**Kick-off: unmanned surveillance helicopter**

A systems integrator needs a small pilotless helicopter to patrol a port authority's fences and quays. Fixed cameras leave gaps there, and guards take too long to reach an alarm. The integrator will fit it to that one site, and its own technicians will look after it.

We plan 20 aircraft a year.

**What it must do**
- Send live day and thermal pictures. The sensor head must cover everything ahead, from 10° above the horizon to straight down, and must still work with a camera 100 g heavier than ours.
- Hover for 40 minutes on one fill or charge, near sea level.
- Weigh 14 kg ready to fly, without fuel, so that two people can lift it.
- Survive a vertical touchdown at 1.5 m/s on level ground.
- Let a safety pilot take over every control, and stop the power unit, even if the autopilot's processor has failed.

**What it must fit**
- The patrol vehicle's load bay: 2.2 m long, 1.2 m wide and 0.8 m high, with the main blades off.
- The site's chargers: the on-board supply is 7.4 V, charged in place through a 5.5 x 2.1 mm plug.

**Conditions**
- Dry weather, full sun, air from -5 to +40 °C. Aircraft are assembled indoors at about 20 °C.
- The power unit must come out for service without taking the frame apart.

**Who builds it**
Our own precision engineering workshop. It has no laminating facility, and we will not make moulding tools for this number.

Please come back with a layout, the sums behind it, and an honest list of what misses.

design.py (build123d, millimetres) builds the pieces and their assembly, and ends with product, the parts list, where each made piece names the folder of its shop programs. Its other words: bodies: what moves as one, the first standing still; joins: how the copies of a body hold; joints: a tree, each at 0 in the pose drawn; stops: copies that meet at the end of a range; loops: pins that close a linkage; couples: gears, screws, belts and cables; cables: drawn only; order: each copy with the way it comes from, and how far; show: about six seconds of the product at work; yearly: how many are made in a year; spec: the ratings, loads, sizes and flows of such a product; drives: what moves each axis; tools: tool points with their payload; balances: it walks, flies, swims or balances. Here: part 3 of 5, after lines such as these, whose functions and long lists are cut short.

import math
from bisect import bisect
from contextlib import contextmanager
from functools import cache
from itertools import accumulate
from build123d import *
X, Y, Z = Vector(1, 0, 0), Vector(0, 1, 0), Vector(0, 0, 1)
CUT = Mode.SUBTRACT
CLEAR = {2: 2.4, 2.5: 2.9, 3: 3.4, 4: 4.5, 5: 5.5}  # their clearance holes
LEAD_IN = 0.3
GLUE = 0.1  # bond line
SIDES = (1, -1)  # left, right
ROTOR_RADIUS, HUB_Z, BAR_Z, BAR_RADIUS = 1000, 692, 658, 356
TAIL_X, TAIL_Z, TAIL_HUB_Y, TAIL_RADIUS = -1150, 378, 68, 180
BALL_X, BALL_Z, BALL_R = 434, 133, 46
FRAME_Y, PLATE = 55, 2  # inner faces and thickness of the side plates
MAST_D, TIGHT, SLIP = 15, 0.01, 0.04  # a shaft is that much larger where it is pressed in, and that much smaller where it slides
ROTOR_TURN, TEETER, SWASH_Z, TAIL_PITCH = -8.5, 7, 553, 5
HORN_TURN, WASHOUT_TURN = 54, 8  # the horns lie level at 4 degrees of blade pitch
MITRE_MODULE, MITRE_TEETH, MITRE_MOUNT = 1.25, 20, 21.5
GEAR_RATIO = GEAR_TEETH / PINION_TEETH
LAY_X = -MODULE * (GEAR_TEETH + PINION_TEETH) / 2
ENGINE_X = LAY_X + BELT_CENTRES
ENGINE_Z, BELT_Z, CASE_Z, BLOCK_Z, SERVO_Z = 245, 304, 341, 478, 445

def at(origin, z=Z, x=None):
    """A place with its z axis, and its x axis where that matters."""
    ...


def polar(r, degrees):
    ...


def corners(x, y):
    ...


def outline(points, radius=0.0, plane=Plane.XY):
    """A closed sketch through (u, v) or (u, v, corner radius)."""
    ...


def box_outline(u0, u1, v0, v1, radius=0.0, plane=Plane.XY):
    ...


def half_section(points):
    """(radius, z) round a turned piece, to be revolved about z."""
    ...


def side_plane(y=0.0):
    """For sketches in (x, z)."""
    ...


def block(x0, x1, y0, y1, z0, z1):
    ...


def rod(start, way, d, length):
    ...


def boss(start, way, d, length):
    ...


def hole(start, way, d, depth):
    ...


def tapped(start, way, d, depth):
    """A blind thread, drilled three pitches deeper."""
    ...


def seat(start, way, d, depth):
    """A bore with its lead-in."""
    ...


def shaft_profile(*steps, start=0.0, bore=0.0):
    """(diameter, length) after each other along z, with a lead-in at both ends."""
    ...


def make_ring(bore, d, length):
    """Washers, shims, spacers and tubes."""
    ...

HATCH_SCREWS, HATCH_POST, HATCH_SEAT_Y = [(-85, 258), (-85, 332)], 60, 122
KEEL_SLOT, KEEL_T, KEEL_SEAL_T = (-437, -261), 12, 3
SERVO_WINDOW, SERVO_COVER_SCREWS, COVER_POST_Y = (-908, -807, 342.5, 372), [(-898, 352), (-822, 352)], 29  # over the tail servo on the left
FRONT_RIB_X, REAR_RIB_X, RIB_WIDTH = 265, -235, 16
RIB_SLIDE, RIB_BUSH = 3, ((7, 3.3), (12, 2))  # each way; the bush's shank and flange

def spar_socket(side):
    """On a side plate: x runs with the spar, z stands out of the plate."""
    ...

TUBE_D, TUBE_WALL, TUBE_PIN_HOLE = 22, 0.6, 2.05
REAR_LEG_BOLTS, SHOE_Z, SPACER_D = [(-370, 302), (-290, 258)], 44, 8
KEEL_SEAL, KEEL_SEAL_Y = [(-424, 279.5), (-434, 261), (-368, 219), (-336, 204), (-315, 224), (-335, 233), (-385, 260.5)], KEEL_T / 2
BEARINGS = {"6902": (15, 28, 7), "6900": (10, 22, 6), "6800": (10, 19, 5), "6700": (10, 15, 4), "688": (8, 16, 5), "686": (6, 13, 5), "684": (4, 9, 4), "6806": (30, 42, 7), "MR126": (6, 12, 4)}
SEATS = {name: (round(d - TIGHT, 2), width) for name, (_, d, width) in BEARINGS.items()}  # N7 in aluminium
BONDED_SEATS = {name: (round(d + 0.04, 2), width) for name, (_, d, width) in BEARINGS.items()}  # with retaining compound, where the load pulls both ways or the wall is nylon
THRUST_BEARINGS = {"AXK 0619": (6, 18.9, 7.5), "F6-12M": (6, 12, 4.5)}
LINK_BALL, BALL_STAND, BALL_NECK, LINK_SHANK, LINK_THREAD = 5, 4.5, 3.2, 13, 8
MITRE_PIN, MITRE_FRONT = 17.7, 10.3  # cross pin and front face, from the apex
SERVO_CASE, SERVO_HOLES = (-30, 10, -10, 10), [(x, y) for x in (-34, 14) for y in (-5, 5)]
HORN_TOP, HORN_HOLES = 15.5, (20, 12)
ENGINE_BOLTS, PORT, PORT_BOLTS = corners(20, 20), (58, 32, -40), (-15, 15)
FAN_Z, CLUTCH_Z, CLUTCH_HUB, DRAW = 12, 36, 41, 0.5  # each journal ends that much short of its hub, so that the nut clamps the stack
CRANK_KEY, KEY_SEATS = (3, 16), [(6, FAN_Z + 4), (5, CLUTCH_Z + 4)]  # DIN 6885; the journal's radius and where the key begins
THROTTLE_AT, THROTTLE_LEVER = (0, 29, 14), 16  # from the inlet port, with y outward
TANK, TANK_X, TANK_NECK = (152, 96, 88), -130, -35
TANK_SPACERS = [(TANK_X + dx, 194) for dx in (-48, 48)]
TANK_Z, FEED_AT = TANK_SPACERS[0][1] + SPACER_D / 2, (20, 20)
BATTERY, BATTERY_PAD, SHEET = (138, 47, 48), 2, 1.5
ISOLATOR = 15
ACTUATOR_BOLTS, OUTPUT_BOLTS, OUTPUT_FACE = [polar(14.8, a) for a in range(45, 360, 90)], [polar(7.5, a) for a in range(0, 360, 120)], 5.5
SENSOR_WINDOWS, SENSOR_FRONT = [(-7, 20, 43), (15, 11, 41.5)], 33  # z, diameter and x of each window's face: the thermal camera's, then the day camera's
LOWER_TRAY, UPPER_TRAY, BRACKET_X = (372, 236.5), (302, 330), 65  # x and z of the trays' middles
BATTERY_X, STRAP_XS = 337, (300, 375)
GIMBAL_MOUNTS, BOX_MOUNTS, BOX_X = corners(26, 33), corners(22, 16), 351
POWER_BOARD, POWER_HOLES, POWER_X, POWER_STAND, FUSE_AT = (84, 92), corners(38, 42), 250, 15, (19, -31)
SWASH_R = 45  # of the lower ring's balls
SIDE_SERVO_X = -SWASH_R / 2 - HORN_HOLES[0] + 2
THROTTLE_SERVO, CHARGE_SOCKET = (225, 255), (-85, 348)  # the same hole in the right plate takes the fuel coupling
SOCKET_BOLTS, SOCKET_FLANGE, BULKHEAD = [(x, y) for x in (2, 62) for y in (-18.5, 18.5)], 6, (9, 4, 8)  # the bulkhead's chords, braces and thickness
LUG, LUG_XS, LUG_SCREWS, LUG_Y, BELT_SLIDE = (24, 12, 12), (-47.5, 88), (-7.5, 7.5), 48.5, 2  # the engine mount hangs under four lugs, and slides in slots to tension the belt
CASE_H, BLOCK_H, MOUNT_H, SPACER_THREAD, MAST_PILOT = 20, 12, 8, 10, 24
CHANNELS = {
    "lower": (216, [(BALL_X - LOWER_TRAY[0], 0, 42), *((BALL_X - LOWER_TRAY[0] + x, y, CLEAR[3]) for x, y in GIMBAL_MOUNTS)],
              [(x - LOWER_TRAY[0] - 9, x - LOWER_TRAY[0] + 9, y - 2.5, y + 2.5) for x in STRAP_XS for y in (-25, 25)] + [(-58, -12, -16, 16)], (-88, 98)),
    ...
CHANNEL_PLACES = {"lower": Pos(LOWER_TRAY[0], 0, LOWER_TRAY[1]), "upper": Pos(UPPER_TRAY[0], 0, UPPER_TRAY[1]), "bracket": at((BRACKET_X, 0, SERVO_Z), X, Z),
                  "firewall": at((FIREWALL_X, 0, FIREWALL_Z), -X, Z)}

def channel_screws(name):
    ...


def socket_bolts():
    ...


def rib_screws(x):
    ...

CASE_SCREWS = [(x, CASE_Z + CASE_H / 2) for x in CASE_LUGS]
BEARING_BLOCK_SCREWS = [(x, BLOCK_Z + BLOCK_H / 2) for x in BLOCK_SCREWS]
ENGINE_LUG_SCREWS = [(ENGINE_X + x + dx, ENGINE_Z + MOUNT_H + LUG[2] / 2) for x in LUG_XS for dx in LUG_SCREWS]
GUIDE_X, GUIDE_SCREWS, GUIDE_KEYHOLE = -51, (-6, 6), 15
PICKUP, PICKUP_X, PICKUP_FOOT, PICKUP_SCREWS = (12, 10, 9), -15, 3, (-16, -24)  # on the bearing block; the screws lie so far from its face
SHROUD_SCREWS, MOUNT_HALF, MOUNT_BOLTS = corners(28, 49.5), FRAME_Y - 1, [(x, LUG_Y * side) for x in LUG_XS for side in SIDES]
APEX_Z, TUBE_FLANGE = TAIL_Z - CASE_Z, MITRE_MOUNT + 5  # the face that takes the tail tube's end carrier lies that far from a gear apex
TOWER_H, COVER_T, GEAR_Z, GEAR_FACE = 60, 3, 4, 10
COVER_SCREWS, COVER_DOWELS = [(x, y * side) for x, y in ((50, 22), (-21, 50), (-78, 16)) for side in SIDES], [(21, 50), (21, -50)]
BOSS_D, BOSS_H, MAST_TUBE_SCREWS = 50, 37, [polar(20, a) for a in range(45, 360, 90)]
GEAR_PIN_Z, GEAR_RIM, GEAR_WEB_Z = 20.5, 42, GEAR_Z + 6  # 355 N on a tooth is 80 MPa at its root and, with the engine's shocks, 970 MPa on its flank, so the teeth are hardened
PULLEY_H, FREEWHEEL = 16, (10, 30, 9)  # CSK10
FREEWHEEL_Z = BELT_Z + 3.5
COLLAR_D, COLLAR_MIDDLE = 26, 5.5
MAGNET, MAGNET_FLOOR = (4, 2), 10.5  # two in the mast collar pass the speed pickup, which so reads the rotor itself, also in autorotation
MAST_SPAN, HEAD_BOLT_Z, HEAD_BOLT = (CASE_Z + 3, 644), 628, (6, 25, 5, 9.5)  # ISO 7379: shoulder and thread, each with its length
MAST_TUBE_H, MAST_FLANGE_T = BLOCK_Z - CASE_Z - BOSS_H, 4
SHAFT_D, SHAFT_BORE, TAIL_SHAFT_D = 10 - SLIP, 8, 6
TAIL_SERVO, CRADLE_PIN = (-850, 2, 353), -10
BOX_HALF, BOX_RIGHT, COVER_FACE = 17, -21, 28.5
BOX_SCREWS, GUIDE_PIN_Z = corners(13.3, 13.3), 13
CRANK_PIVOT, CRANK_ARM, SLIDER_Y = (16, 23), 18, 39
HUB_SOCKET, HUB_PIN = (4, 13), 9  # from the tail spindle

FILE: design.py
@cache
def make_servo_cradle():
    """Bonded on the tail tube; the origin is the servo's."""
    y, z = -TAIL_SERVO[1], TAIL_Z - TAIL_SERVO[2]
    with BuildPart() as p:
        boss((-39, y, z), X, TUBE_D + 4, 58)
        add(block(-39, 19, -8, 0, -10, z))
        add(block(-52, 32, -8, 0, -5, 3))
        for x, height in SERVO_COVER_SCREWS:
            top = Vector(x, COVER_POST_Y, height) - Vector(TAIL_SERVO)
            boss(top, -Y, 7, top.Y)
            hole(top, -Y, 1.8, 8)
        hole((-39, y, z), X, TUBE_D + 2 * GLUE, 58)
        hole((CRADLE_PIN, y, z), Y, TUBE_PIN_HOLE + GLUE, 15)
        add(block(SERVO_CASE[0] - 0.3, SERVO_CASE[1] + 0.3, -9, 1, -11, 10.3), mode=CUT)
        for x, dz in SERVO_HOLES:
            hole((x, 0, dz), -Y, 2.4, 8)
    return p.part


# ---------------------------------------------------------------- rotors
# A grip's and a blade's z runs along the span from the hub's middle, x toward the leading edge.
# At 1350 rpm a main blade and its grip pull with 5.4 kN, a tail blade and its grip with 0.8 kN.
# The fork is wider than the bearing bore, so that its cheeks are flat and solid; the bushes fill it, and the bolt's plain shoulder is in double shear
MAIN = dict(name="Main", spindle=10, radial="6800", thrust="AXK 0619", cord=5, hub=29, hub_bore=14.5, shims=2, shoulder=17, neck=15.2, d=30, fork_d=34, flats=15.2, fork=75, gap=20, corner=4.2,
            bolt=110, bolt_d=8, nut=6, end=124, screw=(5, 10), shim=1, bush=12, flange=26, root=11.5, plate=1.5)
TAIL = dict(name="Tail", spindle=6, radial="MR126", thrust="F6-12M", cord=1.5, hub=10, hub_bore=6.6, shims=1, shoulder=2, neck=10, d=18, fork_d=18, flats=8.2, fork=30.5, gap=12.4, corner=2.1,
            bolt=43, bolt_d=4, nut=3, end=49.5, screw=(3, 6), washer=(3.2, 9, 0.8), shim=0.5, bush=6, flange=11, root=5.7, plate=1)
ROTORS = {"Main": MAIN, "Tail": TAIL}
BEARING_SPACERS, DAMPER_SEATS = {"Main": (10.1, 13, MAIN["shoulder"]), "Tail": (6.1, 7.8, TAIL["shoulder"])}, {"Main": 18.8, "Tail": 8.6}
ARM_SCREWS, ARM_SEAT, ARM_FLAT, TAIL_ARM, THRUST_PILOT = (40, 49), 55, 13.5, 12, 8
WASHERS = {3: (3.2, 7, 0.5), 5: (5.3, 10, 1), 6: (6.4, 12, 1.6)}  # ISO 7089


def grip_stack(r):
    """Where the inner bearing, the shoulder, the outer bearing, the shim, the thrust bearing and its far face lie."""
    width, start = BEARINGS[r["radial"]][2], r["hub"] + r["shims"]
    return list(accumulate([start, width, r["shoulder"], width, r["shim"], THRUST_BEARINGS[r["thrust"]][2]]))


def spindle_end(r):
    """The main thrust bearing rides on a shoulder screw, the tail's on the spindle itself."""
    return grip_stack(r)[-1] - THRUST_PILOT * (r is MAIN)


def grip_profile(name):
    r = ROTORS[name]
    (start, shoulder, outer, *_), bore = grip_stack(r), SEATS[r["radial"]][0] / 2
    lug = [(TAIL_ARM + 3.5, start), (TAIL_ARM + 3.5, start + 4), (r["d"] / 2, start + 4)] if r is TAIL else [(r["d"] / 2 - 1, start), (r["d"] / 2, start + 1), (r["d"] / 2, r["fork"] - 12), (r["fork_d"] / 2, r["fork"] - 6)]
    return [(bore + LEAD_IN, start), *lug, (r["fork_d"] / 2, r["end"] - r["d"] / 6), (r["fork_d"] * 0.43, r["end"]), (bore + LEAD_IN, r["end"]), (bore, r["end"] - LEAD_IN), (bore, outer), (r["neck"] / 2, outer), (r["neck"] / 2, shoulder), (bore, shoulder), (bore, start + LEAD_IN)]


@cache
def make_grip(name):
    r = ROTORS[name]
    with BuildPart() as p:
        revolve(half_section(grip_profile(name)), Axis.Z)
        extrude(box_outline(-r["gap"] / 2, r["gap"] / 2, r["fork"], 140, r["corner"], Plane.YZ), 20, both=True, mode=CUT)
        for side in SIDES:
            extrude(box_outline(r["flats"] * side, (r["flats"] + 10) * side, r["bolt"] - 2 * r["bolt_d"], 140, r["corner"], Plane.YZ), 20, both=True, mode=CUT)
        hole((0, -20, r["bolt"]), Y, r["bolt_d"], 40)
        if r is MAIN:
            add(block(ARM_FLAT, 20, -20, 20, 0, ARM_SEAT), mode=CUT)
            for z in ARM_SCREWS:
                hole((0, 0, z), X, 3, 20)
        else:
            extrude(outline([(-9.1, -9.1, 9.05), (4.2, -9.1, 9.05), (TAIL_ARM + 3, -2.2, 2.5), (TAIL_ARM + 3, 2.2, 2.5), (4.2, 9.1, 9.05), (-9.1, 9.1, 9.05)]), 60, mode=Mode.INTERSECT)
            hole((TAIL_ARM, 0, 0), Z, 2, 20)
    return p.part


@cache
def make_spindle(name):
    r = ROTORS[name]
    end = spindle_end(r)
    with BuildPart() as p:
        revolve(half_section(shaft_profile((r["spindle"], 2 * end), start=-end)), Axis.Z)
        for side in SIDES:
            tapped((0, 0, end * side), -Z * side, r["screw"][0], r["screw"][1] + 1)
    return p.part


def make_bearing_spacer(name):
    return make_ring(*BEARING_SPACERS[name])

# The two bushes of a root butt dry, and so they alone set its width; the epoxy under their flanges takes up the scatter of wood and plates
FORK_PLAY, FLANGE_BED = 0.1, 0.3


def bush_profile(name):
    """A top hat from each side of a blade: z = 0 is the blade's middle, where the two meet."""
    r = ROTORS[name]
    shank = r["root"] / 2 + GLUE + r["plate"] + FLANGE_BED
    return shaft_profile((r["bush"], shank), (r["flange"], (r["gap"] - FORK_PLAY) / 2 - shank), bore=r["bolt_d"])


@cache
def make_blade_bush(name):
    with BuildPart() as p:
        revolve(half_section(bush_profile(name)), Axis.Z)
    return p.part


def damper_seats(r):
    """The main spindle teeters 4 degrees each way in its dampers, so that the blades flap without bending at the root."""
    for side in SIDES:
        seat((0, r["hub"] * side, 0), -Y * side, DAMPER_SEATS[r["name"]], 2 * r["cord"])
    hole((0, -r["hub"], 0), Y, r["hub_bore"], 2 * r["hub"])


# Leading edge x, chord, thickness, and the plan (x, z, radius).
BLADES = {"Main": (22, 80, 11.6, [(17, 80, 6), (23, 135), (23, 962, 60), (-3, ROTOR_RADIUS, 10), (-59, ROTOR_RADIUS), (-59, 232), (-18, 135, 40), (-17, 80, 6)]),
          "Tail": (11, 38, 5.8, [(8, 32, 3), (8, 56, 20), (12, 75), (12, TAIL_RADIUS), (-28, TAIL_RADIUS), (-28, 92), (-8, 56, 20), (-8, 32, 3)])}
RAMPS = {"Main": (260, 1 / 30), "Tail": (95, 1 / 12)}  # inboard of this z each face rises at this slope to the root's flat, with no step across the grain
ROOT_PLATES = {"Main": [(17, 80, 6), (17, 135, 40), (6, 225, 5)], "Tail": [(8, 32, 3), (8, 52, 10), (4, 72, 3)]}  # half plans
# Lead in the nose of each main blade brings the outer section's centre of mass to 26 % of the chord; the rotor is then free of flutter to 1700 rpm
WEIGHT_D, WEIGHT_X, WEIGHT_SPAN = 6, BLADES["Main"][0] - 7.5, (440, 940)


@cache
def make_root_plate(name):
    r, half = ROTORS[name], ROOT_PLATES[name]
    with BuildPart() as p:  # bonded on both sides of a blade: it takes the pull out of the wood and carries it to the bushes
        extrude(outline([*half, *((-x, *rest) for x, *rest in half[::-1])]), r["plate"])
        hole((0, r["bolt"], 0), Z, r["bush"] + GLUE, r["plate"])
    return p.part


def aerofoil(lead, chord, thick):
    """(x, half thickness) from the leading edge back: NACA four digit, with an edge that wood can hold."""
    shares = [(1 - math.cos(math.pi * k / 16)) / 2 for k in range(17)]
    return [(lead - chord * u, 5 * thick * (0.2969 * u ** 0.5 - 0.126 * u - 0.3516 * u ** 2 + 0.2843 * u ** 3 - 0.1036 * u ** 4) + 0.6 * u ** 2) for u in shares]


def aerofoil_face(lead, chord, thick, z):
    upper = [Vector(x, y, z) for x, y in aerofoil(lead, chord, thick)]
    lower = [Vector(q.X, -q.Y, z) for q in upper]
    skin = Edge.make_spline(upper[::-1] + lower[1:])
    return Face(Wire([skin.trim(0, 0.5), skin.trim(0.5, 1), Edge.make_line(lower[-1], upper[-1])]))


def blade_section(name, z, apart=0.02):
    """The aerofoil with each of its faces moved outward."""
    skin = aerofoil_face(*BLADES[name][:3], z).edges().sort_by(lambda e: e.center().Y)[-1].moved(Pos(0, apart, 0))
    under = skin.mirror(Plane.XZ)
    return Face(Wire([skin, Edge.make_line(skin @ 1, under @ 1), under, Edge.make_line(under @ 0, skin @ 0)]))


def weight_slot():
    """Cut with a ball mill from the underside; its blind end takes the weight's pull."""
    r = WEIGHT_D / 2 + GLUE
    slot = block(WEIGHT_X - r, WEIGHT_X + r, -12, r, WEIGHT_SPAN[0] - r, WEIGHT_SPAN[1] + r)
    return slot.fillet(WEIGHT_D / 2, slot.edges())


@cache
def make_blade(name):
    r, plan, (ramp, slope) = ROTORS[name], BLADES[name][3], RAMPS[name]
    with BuildPart() as p:
        loft([blade_section(name, 0, ramp * slope), blade_section(name, ramp), blade_section(name, ROTOR_RADIUS + 5)], ruled=True)
        extrude(outline(plan, plane=side_plane()), r["root"] / 2, both=True, mode=Mode.INTERSECT)
        hole((0, -10, r["bolt"]), Y, r["bush"] + GLUE, 20)
        if r is MAIN:
            add(weight_slot(), mode=CUT)
    return p.part


@cache
def make_slot_filler():
    with BuildPart() as p:  # closes the slot over the weight, and is sanded flush
        extrude(blade_section("Main", 0), ROTOR_RADIUS, dir=Z)
        add(weight_slot() & block(0, 30, -12, -1, 0, ROTOR_RADIUS), mode=Mode.INTERSECT)
        hole((WEIGHT_X, 0, WEIGHT_SPAN[0]), Z, WEIGHT_D, WEIGHT_SPAN[1] - WEIGHT_SPAN[0])
    return p.part


# The head's x runs along the bar, y along the blades.
HEAD_HALF, NECK_HALF, HEAD_BOTTOM, HEAD_TOP, HEAD_ROUND = 12, 15, 610, 706, 6
SLIT_X, SLIT_WIDTH, SLIT_DEPTH, PINCH_Y, PINCH_Z = 2.5, 1.5, 33, 11.2, 623  # a screw on each side of the mast draws the socket shut on it
TEETER_RANGE, WINDOW_HALF = (-15 - TEETER, 15 - TEETER), 9.45  # the edges of the window stop the seesaw
BUSH = (4, 6, 8, 5)  # bore, outside, flange and length under it
BUSH_PROFILE = shaft_profile((BUSH[2], 1), (BUSH[1] + 0.03, BUSH[3]), start=-1, bore=BUSH[0])
GUIDE_PINS = (-11.2, 11.2)
ARM_PAD, MIXER_BALLS, SEESAW_BALL = 23, (20, -14.5), (-30, 9.7)
SEESAW_HALF, FRAME_BALL_Y, FRAME_END = 40, 31, 58
UPPER_FLAT, UPPER_BALL_Z = 22.5, 12.5
WASHOUT_Z, WASHOUT_ARMS = 590, (27, -40)


@cache
def make_head_block():
    """The origin is the middle of the spindle."""
    low, top, bar = HEAD_BOTTOM - HUB_Z, HEAD_TOP - HUB_Z, BAR_Z - HUB_Z
    half = [(NECK_HALF, low), (NECK_HALF, -22, 6), (MAIN["hub"], -12), (MAIN["hub"], top)]
    with BuildPart() as p:
        extrude(outline([*half, *((-y, *rest) for y, *rest in half[::-1])], plane=Plane.YZ), HEAD_HALF, both=True)
        fillet(p.edges().filter_by(Axis.Y).group_by(Axis.Z)[-1], HEAD_ROUND)
        extrude(box_outline(BUSH[3] - NECK_HALF, NECK_HALF - BUSH[3], bar - WINDOW_HALF, bar + WINDOW_HALF, 2.6, Plane.YZ), HEAD_HALF, both=True, mode=CUT)
        damper_seats(MAIN)
        seat((0, 0, low), Z, MAST_D, bar - low - 5)
        hole((0, -NECK_HALF, bar), Y, BUSH[1], 2 * NECK_HALF)
        hole((-HEAD_HALF, 0, HEAD_BOLT_Z - HUB_Z), X, HEAD_BOLT[0], 2 * HEAD_HALF)
        add(block(SLIT_X, SLIT_X + SLIT_WIDTH, -NECK_HALF, NECK_HALF, low, low + SLIT_DEPTH), mode=CUT)
        for side in SIDES:
            hole((SLIT_X, PINCH_Y * side, PINCH_Z - HUB_Z), X, CLEAR[3], HEAD_HALF)
            tapped((SLIT_X, PINCH_Y * side, PINCH_Z - HUB_Z), -X, 3, 8)
        hole((0, 0, top), -Z, 4, top)
        for y in GUIDE_PINS:
            hole((0, y, low), Z, 2.5, 8.6)
    return p.part


@cache
def make_pitch_arm():
    plan = [(ARM_FLAT, 54), (ARM_FLAT, 34), (ARM_PAD - 5.5, 30.5, 3.2), (ARM_PAD - 5.5, -5), (ARM_PAD, -5), (ARM_PAD, 32, 4), (ARM_FLAT + 5, 35.5, 3.2), (ARM_FLAT + 5, 54)]
    with BuildPart() as p:
        extrude(outline(plan, plane=side_plane()), 4.5, both=True)
        hole((0, 0, 0), X, 3, 30)
        for z in ARM_SCREWS:
            hole((0, 0, z), X, CLEAR[3], 30)
    return p.part


@cache
def make_pivot_bush():
    with BuildPart() as p:
        revolve(half_section(BUSH_PROFILE), Axis.Z)
    return p.part


@cache
def make_mixing_arm():
    a, b = MIXER_BALLS
    with BuildPart() as p:
        extrude(outline([(b - 3.5, -3, 3), (0, -5.3, 12), (a + 3.5, -3, 3), (a + 3.5, 3, 3), (0, 5.3, 12), (b - 3.5, 3, 3)]), BUSH[3])
        hole((0, 0, 0), Z, BUSH[1], BUSH[3])
        for x in MIXER_BALLS:
            hole((x, 0, 0), Z, 2, BUSH[3])
    return p.part


@cache
def make_seesaw():
    d, width = SEATS["684"]
    (x, y), pivot, end = SEESAW_BALL, NECK_HALF - BUSH[3] - 0.1, SEESAW_HALF
    half = [(end, 6), (end - 5, 6), (end - 8, 4.5, 3), (11, 4.5, 3), (4, pivot), (-4, pivot), (-11, 4.5, 3), (x + 8, 4.5, 3), (x + 3, y), (x - 3, y), (x - 6, 6, 3), (-end, 6)]
    with BuildPart() as p:
        extrude(outline([*half, *((-u, -v, *r) for u, v, *r in half)]), 6, both=True)
        hole((-end, 0, 0), X, 6, 2 * end)
        for side in SIDES:
            seat((end * side, 0, 0), -X * side, d, width)
            hole((0, 0, 0), Y * side, 3, pivot)
            hole((x * side, 0, 0), Y * side, 2, y)
    return p.part


@cache
def make_control_frame():
    inner, y = SEESAW_HALF + 0.5, FRAME_BALL_Y
    half = [(FRAME_END, 5.5, 1), (inner + 9, 5.5, 4), (inner + 5, y, 10), (-inner - 5, y, 10), (-inner - 9, 5.5, 4), (-FRAME_END, 5.5, 1)]
    with BuildPart() as p:
        extrude(outline([*half, *((u, -v, r) for u, v, r in half[::-1])]), 4.5, both=True)
        extrude(box_outline(-inner, inner, 5 - y, y - 5, 5.5), 5, both=True, mode=CUT)
        hole((-FRAME_END, 0, 0), X, 4.02, 2 * FRAME_END)
        hole((0, -y, 0), Y, 2, 2 * y)
        for side in SIDES:
            hole(((FRAME_END - 5) * side, 0, 0), Y * side, 3, 6)
    return p.part


PADDLE_ROOT, BAR_THREAD, INSERT = 246, 30, (4, 5, 8)  # the insert's thread, outside and length
PADDLE_WEIGHT, PADDLE_WEIGHT_X = (5, 100), 10  # lead in the nose balances a paddle on the bar


@cache
def make_bar():
    with BuildPart() as p:
        boss((0, 0, -PADDLE_ROOT - BAR_THREAD), Z, 4, 2 * (PADDLE_ROOT + BAR_THREAD))
    return p.part


@cache
def make_paddle():
    rows = [(PADDLE_ROOT, 16, 52, 9.5), (BAR_RADIUS - 9, 16, 52, 9.5), (BAR_RADIUS - 3, 15, 49, 8.5), (BAR_RADIUS, 12, 42, 6)]  # z, leading edge, chord, thickness
    with BuildPart() as p:
        loft([aerofoil_face(lead, chord, thick, z) for z, lead, chord, thick in rows], ruled=True)
        hole((0, 0, PADDLE_ROOT), Z, 4 + 2 * GLUE, BAR_THREAD + 1)
        hole((0, 0, PADDLE_ROOT), Z, INSERT[1], INSERT[2])
        hole((PADDLE_WEIGHT_X, 0, PADDLE_ROOT), Z, PADDLE_WEIGHT[0] + 2 * GLUE, PADDLE_WEIGHT[1])
        hole((PADDLE_WEIGHT_X - 1, 0, PADDLE_ROOT), Z, 2, BAR_RADIUS - PADDLE_ROOT)  # lets powder and air out
    return p.part


@cache
def make_insert(d, outside, length):
    with BuildPart() as p:
        boss((0, 0, 0), -Z, outside, length)
        hole((0, 0, 0), -Z, d, length)
    return p.part


@cache
def make_washout_slider():
    with BuildPart() as p:
        extrude(outline([(HEAD_HALF, -6), (HEAD_HALF, 6), (4, NECK_HALF), (-4, NECK_HALF), (-HEAD_HALF, 6), (-HEAD_HALF, -6), (-4, -NECK_HALF), (4, -NECK_HALF)], 3), 8, both=True)
        seat((0, 0, 8), -Z, MAST_D, 16)
        hole((-HEAD_HALF, 0, 0), X, 3, 2 * HEAD_HALF)
        for y in GUIDE_PINS:
            hole((0, y, -8), Z, 2.6, 16)
    return p.part


@cache
def make_washout_arm():
    (hinge, ball), x = WASHOUT_ARMS, HEAD_HALF + 1
    plan = [(x, ball - 4), (x + BUSH[3], ball - 4), (x + BUSH[3], 16, 6), (9.5, hinge - 1, 3), (9.5, hinge + 4.5), (3.5, hinge + 4.5), (3.5, hinge - 5.5), (x, 13, 4)]
    with BuildPart() as p:
        extrude(outline(plan), 4.5, both=True)
        hole((0, 0, 0), X, BUSH[1], 20)
        hole((0, hinge, 0), X, 3, 20)
        hole((0, ball, 0), X, 2, 20)
    return p.part


KNUCKLE = 12


@cache
def make_radius_arm():
    with BuildPart() as p:
        extrude(outline([(-4.5, -4.5, 4.4), (3, -4.5, 4.4), (KNUCKLE, -2.5), (KNUCKLE, 2.5), (3, 4.5, 4.4), (-4.5, 4.5, 4.4)]), BUSH[3] / 2, both=True)
        hole((0, 0, -3), Z, BUSH[1], 6)
        tapped((KNUCKLE, 0, 0), -X, 2.5, 5.5)
    return p.part


SWASH_BALLS = (0, 120, 240)
# The spherical bearing lies in the plane of the upper balls, so that the radius arms never bind.
RACE_R = 13 - 2 * TIGHT
UPPER_PROFILE = [(13.8, -4.5), (14.7, -4.5), (14.98, -4.2), (14.98, 3.5), (16.5, 3.5), (16.5, 9), (24, 9), (24, 17), (RACE_R + LEAD_IN, 17), (RACE_R, 17 - LEAD_IN), (RACE_R, 8), (12.5, 8), (12.5, 4)]


@cache
def make_upper_ring():
    with BuildPart() as p:
        revolve(half_section(UPPER_PROFILE), Axis.Z)
        Box(2 * UPPER_FLAT, 2 * UPPER_FLAT, 40, mode=Mode.INTERSECT)
        for way in (X, Y, -X, -Y):
            tapped(way * UPPER_FLAT + Z * UPPER_BALL_Z, -way, 2, 5.5)
    return p.part


@cache
def make_lower_ring():
    d, width = BONDED_SEATS["6806"]
    with BuildPart() as p:
        with BuildSketch(Plane.XY.offset(-5)) as s:
            Circle(24.5)
            for angle, reach in [*((a, SWASH_R - BALL_STAND) for a in SWASH_BALLS), (180, 36)]:
                add(Rot(0, 0, angle) * outline([(15, -6), (reach, -3.5), (reach, 3.5), (15, 6)]))
            fillet([v for v in s.vertices() if abs(math.hypot(v.X, v.Y) - 24.5) < 0.01], 3.2)
        extrude(amount=5 + width / 2)
        seat((0, 0, width / 2), -Z, d, width)
        hole((0, 0, -5), Z, 39, 5)
        for angle in SWASH_BALLS:
            way = Vector(*polar(1, angle))
            tapped(way * (SWASH_R - BALL_STAND), -way, 2, 5.5)
        hole((-36, 0, 0), X, 3, 6.6)
    return p.part


# The tail rotor's z runs inboard along its shaft, y along the blades.
YOKE_Z, YOKE_FACE = -SLIDER_Y - 8.5, TAIL["hub"] - 1.2
TAIL_LINK = math.dist((TAIL_ARM, YOKE_Z), (polar(TAIL_ARM, TAIL_PITCH)[0], polar(TAIL_ARM, TAIL_PITCH)[1] - TAIL_HUB_Y))


@cache
def make_tail_hub():
    half = [(TAIL["hub"], -6, 1), (TAIL["hub"], 6, 1), (5.5, 7.5, 3.2), (5.5, HUB_SOCKET[1], 1)]
    with BuildPart() as p:
        extrude(outline([*half, *((-y, z, r) for y, z, r in half[::-1])], plane=Plane.YZ), 6, both=True)
        damper_seats(TAIL)
        seat((0, 0, HUB_SOCKET[1]), -Z, TAIL_SHAFT_D + 0.02, HUB_SOCKET[1] + 6)
        hole((-6, 0, HUB_PIN), X, 2, 12)
    return p.part


SLIDER_PROFILE = [(3.03, -2.5), (18, -2.5), (18, 2.5), (5.2, 2.5), (5.2, 6), (3.98, 6), (3.98, 11.7), (3.7, 12), (3.03, 12)]


@cache
def make_tail_slider():
    half = [(-TAIL_ARM - 3, YOKE_FACE, 1), (-TAIL_ARM + 3, YOKE_FACE, 1), (-4, 6, 4), (5, 6, 4), (7, -2, 3.2), (TAIL_ARM + 3, -2, 1)]
    with BuildPart() as p:
        revolve(half_section(SLIDER_PROFILE), Axis.Z)
        extrude(outline([*half, *((-x, -y, r) for x, y, r in half)]), 12, both=True, mode=Mode.INTERSECT)
        for side in SIDES:
            hole((-TAIL_ARM * side, YOKE_FACE * side, 0), -Y * side, 2, YOKE_FACE)
    return p.part


@cache
def make_tail_link():
    with BuildPart() as p:
        extrude(box_outline(-3.5, TAIL_LINK + 3.5, -3.5, 3.5, 3.4), 2)
        for x in (0, TAIL_LINK):
            hole((x, 0, 0), Z, 3, 2)
    return p.part


@cache
def make_slider_ring():
    """Flat on z = 0, with y up."""
    d, width = BONDED_SEATS["688"]
    with BuildPart() as p:
        extrude(outline([(-10.3, -8, 9), (-3.5, -BOX_HALF, 1), (3.5, -BOX_HALF, 1), (10.3, -8, 9), (10.3, 8, 9), (3, GUIDE_PIN_Z + 3.5, 2), (-3, GUIDE_PIN_Z + 3.5, 2), (-10.3, 8, 9)]), width + 1)
        seat((0, 0, width + 1), -Z, d, width)
        hole((0, 0, 0), Z, 13, 1)
        hole((0, GUIDE_PIN_Z, 0), Z, 3, width + 1)
        hole((0, -BOX_HALF, 3), Y, 3, 7.1)
    return p.part


CRANK_T, CRANK_PIN = 4, (-CRANK_PIVOT[0] - 2.5, SLIDER_Y - 0.5 - CRANK_PIVOT[1])


@cache
def make_bellcrank():
    x, y = CRANK_PIN
    with BuildPart() as p:
        extrude(outline([(-3.5, -CRANK_ARM - 3.5, 3), (3.5, -CRANK_ARM - 3.5, 3), (5.5, 3, 5), (x + 9, y + 3.5, 4), (x - 7.5, y + 3.5, 3), (x - 7.5, y - 3.5, 3), (x + 6, y - 3.5, 3.2), (-5.5, 0, 4)]), CRANK_T)
        extrude(box_outline(x - 5.5, x + 6, y - 1.55, y + 1.55, 1.5), CRANK_T, mode=CUT)
        hole((0, 0, 0), Z, BUSH[1], CRANK_T)
        hole((0, -CRANK_ARM, 0), Z, 2, CRANK_T)
    return p.part


# ---------------------------------------------------------------- sensor ball; the origin is its middle
DRUM_HALF, LID_T, PAN_FACE = 26, 5, LOWER_TRAY[1] - ISOLATOR - OUTPUT_FACE - BALL_Z
CHEEK = DRUM_HALF + 0.5
LID_SCREWS, LID_HOLE = [polar(30, a) for a in (60, 180, 300)], 2.7  # the lid's rim places it; its holes take up the scatter of printing


def ball(r):
    return Solid.make_sphere(r, Plane.XZ)


@cache
def make_pan_yoke():
    with BuildPart() as p:
        add(ball(BALL_R))
        revolve(half_section([(0, 25), (33, 25), (34, 70), (30, 74), (17, 74), (17, PAN_FACE), (0, PAN_FACE)]), Axis.Z)
        revolve(half_section([(0, 25), (31, 25), (32, 69), (29, 72), (14, 72), (14, PAN_FACE - 4), (0, PAN_FACE - 4)]), Axis.Z, mode=CUT)
        add(ball(BALL_R - 2), mode=CUT)
        for side in SIDES:
            add(ball(BALL_R - 1) & rod((0, CHEEK * side, 0), Y * side, 24, 20))
        add(ball(BALL_R + 0.7) & block(-60, 60, -CHEEK, CHEEK, -60, 60), mode=CUT)
        hole((0, 0, 0), Y, 6 + GLUE, 50)
        hole((0, 0, 0), Z, 8, 90)
        hole((0, -CHEEK, 0), -Y, 6, 8)
        hole((0, -CHEEK - 5, 0), Vector(*polar(1, 60)).rotate(Axis.X, 90), 5, 16)
        for x, y in OUTPUT_BOLTS:
            hole((x, -y, 70), Z, CLEAR[3], 20)
            hole((x, -CHEEK, y), -Y, CLEAR[3], 20)
            hole((x, -CHEEK - 12, y), -Y, 6, 20)
    return p.part


@cache
def make_sensor_drum():
    d, width = BONDED_SEATS["686"]
    with BuildPart() as p:
        add(ball(BALL_R) & block(-60, 60, -DRUM_HALF, DRUM_HALF, -60, 60))
        posts = [rod((x, LID_T - DRUM_HALF, z), Y, 7, 50) for x, z in LID_SCREWS]
        add((ball(BALL_R - 2) & block(-60, SENSOR_FRONT, LID_T - DRUM_HALF, DRUM_HALF - 2, -60, 60)).cut(*posts, rod((0, DRUM_HALF, 0), -Y, 19, width + 2)), mode=CUT)
        hole((0, -DRUM_HALF, 0), Y, 69.4, LID_T)
        seat((0, DRUM_HALF, 0), -Y, d, width)
        hole((0, 0, 0), Y, 10, 30)
        for x, z in LID_SCREWS:
            hole((x, LID_T - DRUM_HALF, z), Y, 1.8, 8)
        for z, glass, x in SENSOR_WINDOWS:
            hole((20, 0, z), X, glass - 3, 30)
            hole((x - 1.5, 0, z), X, glass + 2 * GLUE, 10)
    return p.part


@cache
def make_drum_lid():
    """Its inner face is z = 0."""
    with BuildPart() as p:
        boss((0, 0, 0), Z, 69, LID_T)
        hole((0, 0, 0), Z, 23, LID_T)
        hole((0, 0, 3), Z, 36.5, LID_T)  # for the heads of the actuator's screws
        for point in ACTUATOR_BOLTS:
            hole((*point, 0), Z, CLEAR[3], LID_T)
        for point in LID_SCREWS:
            hole((*point, 0), Z, LID_HOLE, LID_T)
            hole((*point, 3), Z, 5, LID_T)
    return p.part


@cache
def make_gimbal_plate():
    with BuildPart() as p:
        extrude(box_outline(-32, 32, -39, 39, 6), PLATE)
        hole((0, 0, 0), Z, 23, PLATE)
        for point in (*ACTUATOR_BOLTS, *GIMBAL_MOUNTS):
            hole((*point, 0), Z, CLEAR[3], PLATE)
    return p.part


# ---------------------------------------------------------------- avionics
BOARD_T, FLIGHT_BOARD, FLIGHT_HOLES = 1.6, (90, 72), corners(41, 32)
AVIONICS, LID_POSTS, BOARD_Z = (96, 92, 30), corners(43.5, 41.5), 9


@cache
def make_board(size, holes, pegs=()):
    with BuildPart() as p:
        extrude(box_outline(-size[0] / 2, size[0] / 2, -size[1] / 2, size[1] / 2), BOARD_T)
        for point in holes:
            hole((*point, 0), Z, 3.2, BOARD_T)
        for point in pegs:
            hole((*point, 0), Z, 2.4, BOARD_T)
    return p.part


@cache
def make_avionics_box():
    a, b, high = AVIONICS[0] / 2, AVIONICS[1] / 2, AVIONICS[2]
    with BuildPart() as p:
        extrude(box_outline(-a, a, -b, b, 5), high)
        extrude(box_outline(1.6 - a, a - 1.6, 1.6 - b, b - 1.6, 3.4, Plane.XY.offset(2)), high, mode=CUT)
        add(block(-a, 2 - a, -32, 32, 14, high), mode=CUT)
        add(block(a - 2, a, -8, 8, BOARD_Z - 3, BOARD_Z + 10), mode=CUT)  # for the USB plug
        for points, top, depth in ((FLIGHT_HOLES, BOARD_Z, BOARD_Z), (LID_POSTS, high, 9)):
            for point in points:
                boss((*point, 0), Z, 7.5, top)
                hole((*point, top), -Z, 2.4, depth)
        for point in BOX_MOUNTS:
            hole((*point, 0), Z, CLEAR[3], 2)
    return p.part


@cache
def make_avionics_lid():
    with BuildPart() as p:
        extrude(box_outline(-AVIONICS[0] / 2, AVIONICS[0] / 2, -AVIONICS[1] / 2, AVIONICS[1] / 2, 5), SHEET)
        for point in LID_POSTS:
            hole((*point, 0), Z, CLEAR[3], SHEET)
    return p.part


# ---------------------------------------------------------------- where each copy sits, what holds it, and how it goes in
# Screws in metal go in with threadlocker, dowels with retaining compound; both gear cases are packed with grease and closed with liquid gasket.
PLACES, BODIES, JOINS, JOINTS, LOOPS, DRIVES, ORDER = {}, {"frame": []}, [], [], [], [], []
BENCH = [ORDER]
ORIGIN, FLIP = Location(), Rot(180, 0, 0)
SCREW_NAMES = {"ISO4762": "Cap screw M", "ISO7380": "Button screw M", "TAPPING": "Tapping screw "}


def numbers(vector):
    return [round(v, 4) for v in vector]


def spot(place, x=0.0, y=0.0, z=0.0):
    return (place * Pos(x, y, z)).position


def axis(place, way=Z):
    return spot(place, *way) - place.position


def fit(piece, place=ORIGIN, body="frame", **joins):
    """One more copy of a piece, and what it is joined to: press="Mast-1"."""
    PLACES.setdefault(piece, []).append(place)
    copy = f"{piece}-{len(PLACES[piece])}"
    BODIES.setdefault(body, []).append(copy)
    JOINS.extend([copy, other, how] for how, others in joins.items() for other in ([others] if isinstance(others, str) else others))
    return copy


def put(copies, *moves, **words):
    """A step of the order; the moves lead from the copies' place outward."""
    if len(moves) == 1:
        words |= {"from": numbers(moves[0].normalized()), "travel": round(moves[0].length)}
    elif moves:
        words["path"] = [numbers(move) for move in moves]
    BENCH[-1].append({"put": list(copies), **words})


def mount(piece, place=ORIGIN, *moves, body="frame", **joins):
    copy = fit(piece, place, body, **joins)
    put([copy], *moves)
    return copy


@contextmanager
def aside(name, *moves):
    """What is built on the bench first, and then goes in as one."""
    BENCH.append([])
    yield
    ORDER.append({"group": name, "steps": BENCH.pop()})
    put([f"@{name}"], *moves)


def joint(name, kind, on, place, span=None, **words):
    """Moves the body of the same name about or along the place's z."""
    JOINTS.append({"name": name, "type": kind, "on": on, "moves": name, "at": numbers(place.position), "axis": numbers(axis(place)), **({"range": span} if span else {}), **words})


def loop(first, second, place, **words):
    LOOPS.append({"between": [first, second], "at": numbers(place.position), "axis": numbers(axis(place)), **words})


def drive(name, by, rated, peak, speed):
    DRIVES.append({"joint": name, "by": by, "rated": rated, "peak": peak, "speed": speed})


def screws(d, length, place, points=((0, 0),), z=0.0, body="frame", kind="ISO4762", then=()):
    """With their heads on the plane z of the place."""
    for q in points:
        mount(f"{SCREW_NAMES[kind]}{d}x{length}", place * Pos(*q, z), axis(place) * (length + 3), *then, body=body)


def nuts(d, place, points=((0, 0),), z=0.0, body="frame", then=(), more=0):
    """On the far side of the plane z."""
    for q in points:
        mount(f"Lock nut M{d}", place * Pos(*q, z) * FLIP, axis(place) * -(d + 5 + more), *then, body=body)


def dowel(d, length, place, into, body="frame", way=1):
    return mount(f"Dowel {d}x{length}", place, axis(place) * way * (length + 15), body=body, press=into)


def bearing(name, place, move, housing, shaft=(), bodies=("frame", "frame"), outer="press", inner="press"):
    """bodies: that of the housing and that of the shaft. outer, inner: how each ring is joined."""
    put([fit(f"Bearing {name} outer", place, bodies[0], **{outer: housing}), fit(f"Bearing {name} inner", place, bodies[1], **{inner: shaft})], move)


def mitre_gear(bore, place, shaft, body):
    gear = mount(f"Mitre gear {bore}", place, axis(place) * 60, body=body)
    dowel(2.5, 16, place * at((-8, 0, -MITRE_PIN), X), [gear, shaft], body)


@contextmanager
def pivoted(piece, place, pad, body, carrier):
    """An arm with a bronze bush and what it carries, on a shoulder screw in the pad."""
    with aside(body, axis(pad) * 25):
        arm = mount(piece, place, body=body)
        mount("Pivot bush", pad * Pos(0, 0, 1), axis(pad) * -12, body=body, press=arm)
        yield
    mount("Pivot screw", pad * Pos(0, 0, PIVOT_SHOULDER), axis(pad) * 22, body=carrier)
    joint(body, "hinge", carrier, pad * Pos(0, 0, 3.5))


def pivot(*words):
    with pivoted(*words):
        pass


def ball_of(pad):
    return pad * Pos(0, 0, BALL_STAND)


def link_end(pad, carrier, inward, body, move=None):
    square = axis(pad) - inward * axis(pad).dot(inward)
    put([fit("Link end", at(ball_of(pad).position, square, inward), body), fit("Link ball", ball_of(pad), carrier)], move or inward * -20)


def link_run(first, second):
    """Each end of a link is the pad that its ball stands on, and the pad's body."""
    return ball_of(second[0]).position - ball_of(first[0]).position


def link_rod(name, first, second, sleeve, *moves):
    run = link_run(first, second)
    way, middle, length, bare = run.normalized(), ball_of(first[0]).position + run / 2, int(run.length - 11.3), int(run.length) - 2 * LINK_SHANK
    shank = mount(f"Rod M2.5x{length}", at(middle + way * length / 2, way), *moves, body=name)
    if sleeve:
        mount(f"Rod sleeve {sleeve}x{bare}", at(middle - way * bare / 2, way), run, body=name, glue=shank)
    link_end(*second, -way, name)
    joint(name, "ball", first[1], ball_of(first[0]))
    loop(name, second[1], ball_of(second[0]), type="ball")


def ball_link(name, first, second, *moves, sleeve=0):
    """A link that is set to length on the bench."""
    with aside(name, *(moves or [(axis(first[0]) + axis(second[0])).normalized() * 20])):
        link_rod(name, first, second, sleeve)
        link_end(*first, link_run(first, second).normalized(), name)


def link_foot(name, first, second):
    """The lower end of a link that is built up in place, through the control frame."""
    link_end(*first, link_run(first, second).normalized(), name, axis(first[0]) * 12)
    ball_screw(*first)


def link_top(name, first, second, sleeve=0):
    link_rod(name, first, second, sleeve, link_run(first, second) * 1.2)
    ball_screw(*second)


def ball_screw(pad, body):
    screws(2, 12, pad, z=BALL_STAND + BALL_NECK, body=body)


def servo(name, place, turn, span, wall=None, radius=HORN_HOLES[0], **words):
    """Gives the horn's pad. wall: the sheet that it is bolted through."""
    pair = [fit("Servo", place), fit("Servo output", place * Rot(0, 0, turn), name)]
    put(pair, axis(place) * 45)
    if wall:
        screws(3, 10, place, SERVO_HOLES, 2.5)
        nuts(3, place, SERVO_HOLES, -wall)
    else:
        screws(2.9, 9.5, place, SERVO_HOLES, 2.5, kind="TAPPING")
    mount("Servo horn", place * Rot(0, 0, turn), axis(place) * 15, body=name)
    screws(3, 6, place, z=HORN_TOP, body=name)
    joint(name, "hinge", "frame", place * Pos(0, 0, 8), span, **words)
    drive(name, pair, 2.0, 3.0, 600)
    return place * Rot(0, 0, turn) * Pos(radius, 0, HORN_TOP), name


# ---------------------------------------------------------------- main drive and engine
PIVOT_SHOULDER = 6.2
LAY_TURN = -ROTOR_TURN * GEAR_RATIO
ROTOR, CASE, ENGINE = Rot(0, 0, ROTOR_TURN), Pos(0, 0, CASE_Z), Pos(ENGINE_X, 0, ENGINE_Z)
LAYSHAFT = Pos(LAY_X, 0, CASE_Z) * Rot(0, 0, LAY_TURN)
DRIVE_SHAFT = at((LAY_X, 0, TAIL_Z), X, -Z) * Rot(0, 0, 180 / MITRE_TEETH - LAY_TURN)
TAIL_BOX = Pos(TAIL_X, 0, TAIL_Z)
TAIL_ROTOR = TAIL_BOX * at((0, 0, 0), -Y, X) * Rot(0, 0, -LAY_TURN)
INLET, OUTLET = (ENGINE * Pos(PORT[0], PORT[1] * side, PORT[2]) for side in SIDES)
THROTTLE = INLET * Pos(*THROTTLE_AT) * Rot(0, 0, 90)
GUIDE = at((GUIDE_X, 0, BLOCK_Z + BLOCK_H / 2), -X, -Y)
SPEED_PICKUP = Pos(PICKUP_X, 0, BLOCK_Z + BLOCK_H)


def fit_gear_case():
    case = mount("Gear case", CASE)
    bearing("6902", CASE * Pos(0, 0, 27), Z * -50, case, "Mast-1", ("frame", "main rotor"))
    bearing("688", LAYSHAFT * Pos(0, 0, TOWER_H - 8), Z * -70, case, "Layshaft-1", ("frame", "layshaft"))
    with aside("layshaft", Z * -70):
        mitre_gear(8, LAYSHAFT * Pos(0, 0, APEX_Z), mount("Layshaft", LAYSHAFT, body="layshaft"), "layshaft")
    with aside("mast", Z * -320):
        mast = mount("Mast", ROTOR, body="main rotor")
        gear = mount("Main gear", CASE * ROTOR, Z * -40, body="main rotor")
        dowel(5, 24, CASE * ROTOR * at((-12, 0, GEAR_PIN_Z), X), [gear, mast], "main rotor")
    for q in COVER_DOWELS:
        dowel(3, 10, CASE * Pos(*q, -COVER_T), case, way=-1)
    with aside("case cover", Z * -50):
        cover = mount("Case cover", CASE)
        bearing("6900", LAYSHAFT * Pos(0, 0, -6), Z * 20, cover, "Layshaft-1", ("frame", "layshaft"))
        mount("Lip seal", LAYSHAFT * Pos(0, 0, -12), Z * -20, press=cover)
    screws(3, 8, CASE * FLIP, COVER_SCREWS, COVER_T)
    wheel = LAYSHAFT * Pos(0, 0, FREEWHEEL_Z - CASE_Z)
    mount("Seal sleeve", wheel * Pos(0, 0, FREEWHEEL[2]), Z * -40, body="layshaft")
    with aside("pulley", Z * -30):
        pulley = mount("Pulley", LAYSHAFT * Pos(0, 0, BELT_Z - CASE_Z), body="layshaft")
        mount("Freewheel", wheel, Z * -20, body="layshaft", press=[pulley, "Layshaft-1"])
    mount("End washer", wheel * FLIP, Z * -20, body="layshaft")
    screws(6, 12, wheel * FLIP, z=3, body="layshaft", kind="ISO7380")
    mount("Case plug", CASE * Pos(LAY_X, 0, TOWER_H), Z * 15, press=case)
    mount("Mast tube", CASE * Pos(0, 0, BOSS_H), Z * 290)
    screws(4, 12, CASE, MAST_TUBE_SCREWS, BOSS_H + MAST_FLANGE_T)
    with aside("bearing block", Z * 180):
        block = mount("Bearing block", Pos(0, 0, BLOCK_Z))
        bearing("6902", Pos(0, 0, BLOCK_Z + BLOCK_H - 7), Z * 20, block, mast, ("frame", "main rotor"), inner="glue")
        mount("Swash guide", GUIDE, X * -20)
        screws(3, 10, GUIDE, [(y, 0) for y in GUIDE_SCREWS], 4)
        mount("Speed pickup", SPEED_PICKUP, Z * 20)
        screws(3, 8, SPEED_PICKUP, [(x, 0) for x in PICKUP_SCREWS], PICKUP_FOOT)
    collar = ROTOR * Pos(0, 0, BLOCK_Z + BLOCK_H) * Rot(0, 0, 90)
    with aside("mast collar", Z * 170):
        ring = mount("Mast collar", collar, body="main rotor")
        for way in (Y, -Y):
            place = collar * at(way * MAGNET_FLOOR + Z * COLLAR_MIDDLE, way)
            mount("Speed magnet", place, axis(place) * 10, body="main rotor", glue=ring)
    for way in (X, -X):
        place = collar * at(way * (MAST_D / 2 + 5) + Z * COLLAR_MIDDLE, way)
        mount("Set screw M4x5", place, axis(place) * 15, body="main rotor")
    joint("main rotor", "hinge", "frame", Pos(0, 0, BLOCK_Z + 8))
    joint("layshaft", "hinge", "frame", LAYSHAFT * Pos(0, 0, -3))


def fit_engine():
    mount("Engine mount", ENGINE)
    pair = [fit("Engine", ENGINE), fit("Crankshaft", ENGINE, "engine")]
    put([*pair, fit("Recoil starter", ENGINE)], Z * -100)
    screws(5, 12, ENGINE, ENGINE_BOLTS, 4)
    keys = [ENGINE * Pos(r - 1.8, 0, z) for r, z in KEY_SEATS]
    mount("Crank key", keys[0], X * 15, body="engine")
    mount("Fan", ENGINE * Pos(0, 0, FAN_Z), Z * 90, body="engine")
    mount("Crank key", keys[1], X * 15, body="engine")
    mount("Fan shroud", ENGINE * Pos(0, 0, MOUNT_H), Z * 110)
    screws(3, 10, ENGINE, SHROUD_SCREWS, MOUNT_H + 3)
    put([fit(piece, ENGINE * Pos(0, 0, CLUTCH_Z), "engine") for piece in ("Clutch shoes", "Clutch drum")], Z * 60)
    mount("Lock nut M8", ENGINE * Pos(0, 0, CLUTCH_Z + CLUTCH_HUB), Z * 20, body="engine")
    put([fit("Carburettor", INLET), fit("Throttle", THROTTLE, "throttle")], Y * 40)
    bolts = [(x, 0) for x in PORT_BOLTS]
    screws(5, 16, INLET * at((0, 0, 0), Y, X), bolts, 6)
    mount("Silencer", OUTLET, Y * -40)
    screws(5, 40, OUTLET * at((0, 0, 0), -Y, X), bolts, 30)
    joint("engine", "hinge", "frame", ENGINE * Pos(0, 0, -10))
    joint("throttle", "hinge", "frame", THROTTLE * Pos(0, 0, -5))
    # 2.6 kW, less the fan's 80 W and 7 % in belt and gears, at 1350 rpm; hovering with a full tank takes 12.4 N m, the tail's share included.
    drive("main rotor", pair, 16.5, 18, 8100)


# ---------------------------------------------------------------- frame and avionics
SWASH = Pos(0, 0, SWASH_Z)
SWASH_PADS = [SWASH * Rot(0, 0, angle) * at((SWASH_R - BALL_STAND, 0, 0), X) for angle in SWASH_BALLS]

SERVO_SPAN = (-100, 2)  # blade pitch of -4 to +12 degrees, and 7 degrees of swashplate tilt on top of either end
POWER = Pos(POWER_X, 0, UPPER_TRAY[1] + SHEET + POWER_STAND)
BOX = Pos(BOX_X, 0, UPPER_TRAY[1] + SHEET + ISOLATOR)
MODEM, RECEIVER = (Pos(BOX_X, 38 * side, UPPER_TRAY[1]) * FLIP for side in SIDES)
GYRO, GYRO_CASE = Pos(BOX_X, 0, UPPER_TRAY[1]) * FLIP, (26, 22, 10)
CHARGER, VIDEO = (at((x, FRAME_Y + PLATE, z), Y, X) for x, z in (CHARGE_SOCKET, (430, 250)))
FILLER = at((CHARGE_SOCKET[0], -FRAME_Y - PLATE, CHARGE_SOCKET[1]), -Y, X)
PAN_MOUNT = at((BALL_X, 0, LOWER_TRAY[1] - ISOLATOR), -Z, X)


def on_plate(side, depth=0.0):
    """z points outward from a side plate's outer face."""
    return at((0, side * (FRAME_Y + PLATE + depth), 0), Y * side, X)


def plate_points(side, points):
    return [(x, -z * side) for x, z in points]


def swash_servo(name, place, up, turn, pad, wall):
    others = {other: drop for other, drop in servos(*[HORN_TURN] * 3).items() if other != f"{name} servo"}  # the three share the swashplate's tilt
    horn = servo(f"{name} servo", place, turn + up * HORN_TURN, sorted(up * a for a in SERVO_SPAN), wall, after=others)
    ball_link(f"{name} servo link", horn, (pad, "lower ring"), axis(place) * 30)
    ball_screw(*horn)


def servos(front, left, right):
    return {"front servo": front, "left servo": -left, "right servo": right}


def fit_side_plate(side):
    mount("Side plate", at((0, side * (FRAME_Y + PLATE / 2) + PLATE / 2, 0), -Y, X))
    swash_servo("left" if side > 0 else "right", at((SIDE_SERVO_X, side * FRAME_Y, SERVO_Z), -Y * side, X), side, 0, SWASH_PADS[side], PLATE)
    posts = plate_points(side, HATCH_SCREWS)
    put([fit("Hatch post", on_plate(side) * Pos(*q)) for q in posts], Y * side * 20)
    put([fit("Engine lug", ENGINE * Pos(x, LUG_Y * side, MOUNT_H) * Rot(0, 0, 90 - 90 * side)) for x in LUG_XS], Y * side * -20)
    screws(4, 10, on_plate(side), plate_points(side, ENGINE_LUG_SCREWS))
    screws(4, 10, on_plate(-side, -2 * FRAME_Y - PLATE), plate_points(-side, HATCH_SCREWS))


def spacers(points, move):
    copies = [fit("Frame spacer", at((x, -FRAME_Y, z), Y)) for x, z in points]
    put(copies, move)
    return copies


def fit_upper_tray():
    top = CHANNEL_PLACES["upper"] * Pos(0, 0, SHEET)
    tray = mount("Upper tray", CHANNEL_PLACES["upper"])
    put([fit("Hex spacer", POWER * Pos(*q, -POWER_STAND)) for q in POWER_HOLES], Z * 30)
    put([fit("Isolator", BOX * Pos(*q, -ISOLATOR)) for q in BOX_MOUNTS], Z * 30)
    for place, points in ((POWER, POWER_HOLES), (BOX, BOX_MOUNTS)):
        screws(3, 6, Pos(place.position.X, 0, top.position.Z) * FLIP, points, SHEET)
    mount("Power board", POWER, Z * 30)
    screws(3, 6, POWER, POWER_HOLES, BOARD_T)
    mount("Avionics box", BOX, Z * 30)
    screws(3, 6, BOX, BOX_MOUNTS, 2)
    mount("Flight board", BOX * Pos(0, 0, BOARD_Z), Z * 40)
    screws(2.9, 9.5, BOX, FLIGHT_HOLES, BOARD_Z + BOARD_T, kind="TAPPING")
    mount("Avionics lid", BOX * Pos(0, 0, AVIONICS[2]), Z * 20)
    screws(2.9, 9.5, BOX, LID_POSTS, AVIONICS[2] + SHEET, kind="TAPPING")
    mount("Modem", MODEM, Z * -20, glue=tray)
    mount("Receiver", RECEIVER, Z * -20, glue=tray)
    mount("Tail gyro", GYRO, Z * -20, glue=tray)


def fit_lower_tray():
    web = LOWER_TRAY[1]
    mount("Lower tray", CHANNEL_PLACES["lower"])
    with aside("pan drive", Z * -50):
        mount("Gimbal plate", PAN_MOUNT)
        pair = [fit("Actuator", PAN_MOUNT), fit("Actuator output", PAN_MOUNT, "pan")]
        put(pair, Z * 30)
        screws(3, 8, PAN_MOUNT, ACTUATOR_BOLTS, PLATE)
        mount("Slip ring", PAN_MOUNT * FLIP * Pos(0, 0, 18), Z * 20, glue=pair[0])
        put([fit("Isolator", PAN_MOUNT * Pos(*q, -ISOLATOR)) for q in GIMBAL_MOUNTS], Z * 40)
        screws(3, 6, PAN_MOUNT, GIMBAL_MOUNTS, PLATE)
    screws(3, 6, Pos(BALL_X, 0, web), GIMBAL_MOUNTS, SHEET)
    pad = mount("Battery pad", Pos(BATTERY_X, 0, web + SHEET), Z * 40, glue="Lower tray-1")
    battery = mount("Battery", Pos(BATTERY_X, 0, web + SHEET + BATTERY_PAD), Z * 40, glue=pad)  # hook-and-loop, so that it lifts out when its straps are open
    put([fit("Battery strap", at((x, 0, web + SHEET), X, Y), tie=battery) for x in STRAP_XS], in_place="threaded")
    joint("pan", "hinge", "frame", PAN_MOUNT * FLIP * Pos(0, 0, 5))
    drive("pan", pair, 0.3, 0.6, 60)


def bolt_side(side):
    out = Y * side
    screws(4, 10, on_plate(side), plate_points(side, [*CASE_SCREWS, *BEARING_BLOCK_SCREWS, *TANK_SPACERS, *REAR_LEG_BOLTS]))
    small = plate_points(side, [q for name in CHANNELS for q in channel_screws(name)])
    screws(3, 10, on_plate(side), small)
    hidden = plate_points(side, channel_screws("upper")[:1])  # under the power board: its nut comes up through the tray's window
    nuts(3, on_plate(side), [q for q in small if q not in hidden], -PLATE - SHEET)
    nuts(3, on_plate(side), hidden, -PLATE - SHEET, then=(out * -32, X * 8, Z * -25, X * -45))
    mount("Leg socket", spar_socket(side), out * 40)
    screws(4, 16, spar_socket(side), SOCKET_BOLTS, SOCKET_FLANGE)
    front, rear = (plate_points(side, rib_screws(x)) for x in (FRONT_RIB_X, REAR_RIB_X))
    mount(hand(side, "front rib"), ORIGIN, out * 150)
    screws(4, 12, on_plate(side), front, 3)
    mount(hand(side, "rear rib"), ORIGIN, out * 150)
    put([fit("Rib bush", on_plate(side) * Pos(*q)) for q in rear], out * 8, X * -20, out * 120)
    screws(4, 16, on_plate(side), rear, sum(length for _, length in RIB_BUSH))


def hand(side, name):
    return f"{'Left' if side > 0 else 'Right'} {name}"


def fit_frame():
    """Gives the throttle servo's horn."""
    inward = Y * 200
    fit_side_plate(-1)
    mount("Fuel coupling", FILLER, Y * -30)
    mount("Socket nut", FILLER * Pos(0, 0, -PLATE) * FLIP, Y * 25)
    with aside("main drive", Z * 5, inward):
        fit_gear_case()
    with aside("firewall", Z * -150):
        wall = mount("Firewall", CHANNEL_PLACES["firewall"])
        mount("Hose grommet", CHANNEL_PLACES["firewall"] * Pos(*CHANNELS["firewall"][1][0][:2]), X * 15, press=wall)
    low, front, back, high = (Vector(x, 0, z) for x, z in sorted(socket_bolts(), key=lambda q: q[1]))
    mount("Leg bulkhead", at((low + high) / 2, (high - low).cross(Y), high - low), inward)
    spacers([(back.X, back.Z), (front.X, front.Z), *rib_screws(FRONT_RIB_X), *rib_screws(REAR_RIB_X)], inward)
    bearers = spacers(TANK_SPACERS, inward)
    tank = mount("Tank", Pos(TANK_X, 0, TANK_Z), X * -8, inward)
    put([fit("Tank strap", at((TANK_X, 32 * side, TANK_Z), -Y, X), tie=[tank, *bearers]) for side in SIDES], in_place="threaded")
    with aside("rear leg", inward):
        leg = mount("Rear leg")
        spacers(REAR_LEG_BOLTS, inward)
        mount("Rear shoe", ORIGIN, Z * -30, glue=leg)
        for side in SIDES:
            mount("Keel seal", at((0, KEEL_SEAL_Y * side + KEEL_SEAL_T * (side > 0), 0), -Y, X), Y * side * 60, glue=leg)
    with aside("upper tray", inward):
        fit_upper_tray()
    with aside("lower tray", inward):
        fit_lower_tray()
    with aside("front servo", inward):
        mount("Servo bracket", CHANNEL_PLACES["bracket"])
        swash_servo("front", at((BRACKET_X, 2 - HORN_HOLES[0], SERVO_Z), -X, -Y), -1, 180, SWASH_PADS[0], SHEET)
    bolt_side(-1)
    with aside("left plate", inward):
        fit_side_plate(1)
        mount("Charge socket", CHARGER, Y * 20)
        mount("Socket nut", CHARGER * Pos(0, 0, -PLATE) * FLIP, Y * -20)
        mount("Video transmitter", VIDEO, Y * 20, glue="Side plate-2")
        horn = servo("throttle servo", at((THROTTLE_SERVO[0], FRAME_Y + PLATE, THROTTLE_SERVO[1]), Y, X), 90, (-31, 31), PLATE)
    bolt_side(1)
    return horn


def hang_engine(horn):
    """From below, as it comes out for service."""
    with aside("engine", Z * -260):
        fit_engine()
    put([fit("Belt", Pos(LAY_X, 0, BELT_Z + 0.5))], in_place="threaded")  # laid flat under the layshaft's end, then up over both pulleys while the mount is still loose
    put([fit("Washer M5", ENGINE * Pos(*q) * FLIP) for q in MOUNT_BOLTS], Z * -20)
    screws(5, 20, ENGINE * FLIP, MOUNT_BOLTS, WASHERS[5][2])
    lever = THROTTLE * Pos(THROTTLE_LEVER, 0, 5), "throttle"
    ball_link("throttle link", horn, lever, sleeve=4)  # it rings at 460 Hz, between the second and third orders of the engine's 191
    ball_screw(*horn)
    ball_screw(*lever)


# ---------------------------------------------------------------- rotors
def fit_dampers(r, hub, block, body):
    for side in SIDES:
        for k in (1.5, 0.5):
            place = hub * at((0, side * (r["hub"] - k * r["cord"]), 0), Y * side)
            mount(f"{r['name']} damper", place, axis(place) * 20, body=body, press=[block, f"{r['name']} spindle-1"])
    mount(f"{r['name']} spindle", hub * at((0, 0, 0), Y), axis(hub, Y) * 5 * r["hub"], body=body)


def fit_grip(r, place, name, rotor):
    """The grip with its bearings, on the spindle."""
    kind, out = r["name"], axis(place)
    start, shoulder, outer, shim, thrust, end = grip_stack(r)
    width = THRUST_BEARINGS[r["thrust"]][2]
    on = lambda z: place * Pos(0, 0, z)
    if r is MAIN:
        mount("Damper washer", on(r["hub"]), out * 50, body=rotor)
    mount(f"{kind} hub shim", on(start - 1), out * 50, body=rotor)
    with aside(name, out * 80):
        grip = mount(f"{kind} grip", place, body=name)
        bearing(r["radial"], on(start), out * -20, grip, f"{kind} spindle-1", (name, rotor))
        mount(f"{kind} bearing spacer", on(shoulder), out * r["end"], body=rotor)
        bearing(r["radial"], on(outer), out * r["end"], grip, f"{kind} spindle-1", (name, rotor))
        if r is MAIN:
            mount("Pitch arm", place, axis(place, X) * 20, body=name)
            screws(3, 10, place * at((ARM_FLAT, 0, 0), X, Z), [(z, 0) for z in ARM_SCREWS], 5, name)
    mount(f"{kind} thrust shim", on(shim), out * r["end"], body=name)
    put([fit(f"{kind} thrust seat", on(thrust), name), fit(f"{kind} thrust race", on(thrust + 0.3 * width), rotor)], out * r["end"])
    if r is MAIN:
        mount("Thrust screw", on(end), out * r["end"], body=rotor)
    else:
        mount("Tail thrust washer", on(end), out * r["end"], body=rotor)
        screws(*r["screw"], place, z=end + r["washer"][2], body=rotor)
    joint(name, "hinge", rotor, on(start + 2))


def fit_blade(r, place, body):
    kind, bolt = r["name"], place * at((0, 0, r["bolt"]), Y)
    with aside(f"{body} blade", axis(place) * 70):
        blade = mount(f"{kind} blade", place, body=body)
        if r is MAIN:
            weight = mount("Nose weight", place * Pos(WEIGHT_X, 0, WEIGHT_SPAN[0]), axis(place, Y) * -20, body=body, glue=blade)
            put([fit("Slot filler", place, body, glue=[blade, weight])], in_place="poured")
        for side in SIDES:
            face = place * at((0, (r["root"] / 2 + GLUE) * side, 0), Y * side, X * -side)
            plate = mount("Root plate" if r is MAIN else "Tail root plate", face, axis(face) * 10, body=body, glue=blade)
            mount(f"{kind} blade bush", place * at((0, 0, r["bolt"]), Y * side), axis(face) * 20, body=body, glue=[blade, plate])
    mount(f"{kind} blade bolt", bolt * Pos(0, 0, r["flats"]), axis(bolt) * 50, body=body)
    mount(f"Washer M{r['nut']}", bolt * Pos(0, 0, -r["flats"]) * FLIP, axis(bolt) * -15, body=body)
    nuts(r["nut"], bolt, z=-r["flats"] - WASHERS[r["nut"]][2], body=body, more=5)


def half_turn(k):
    return Rot(0, 0, 180 * k)
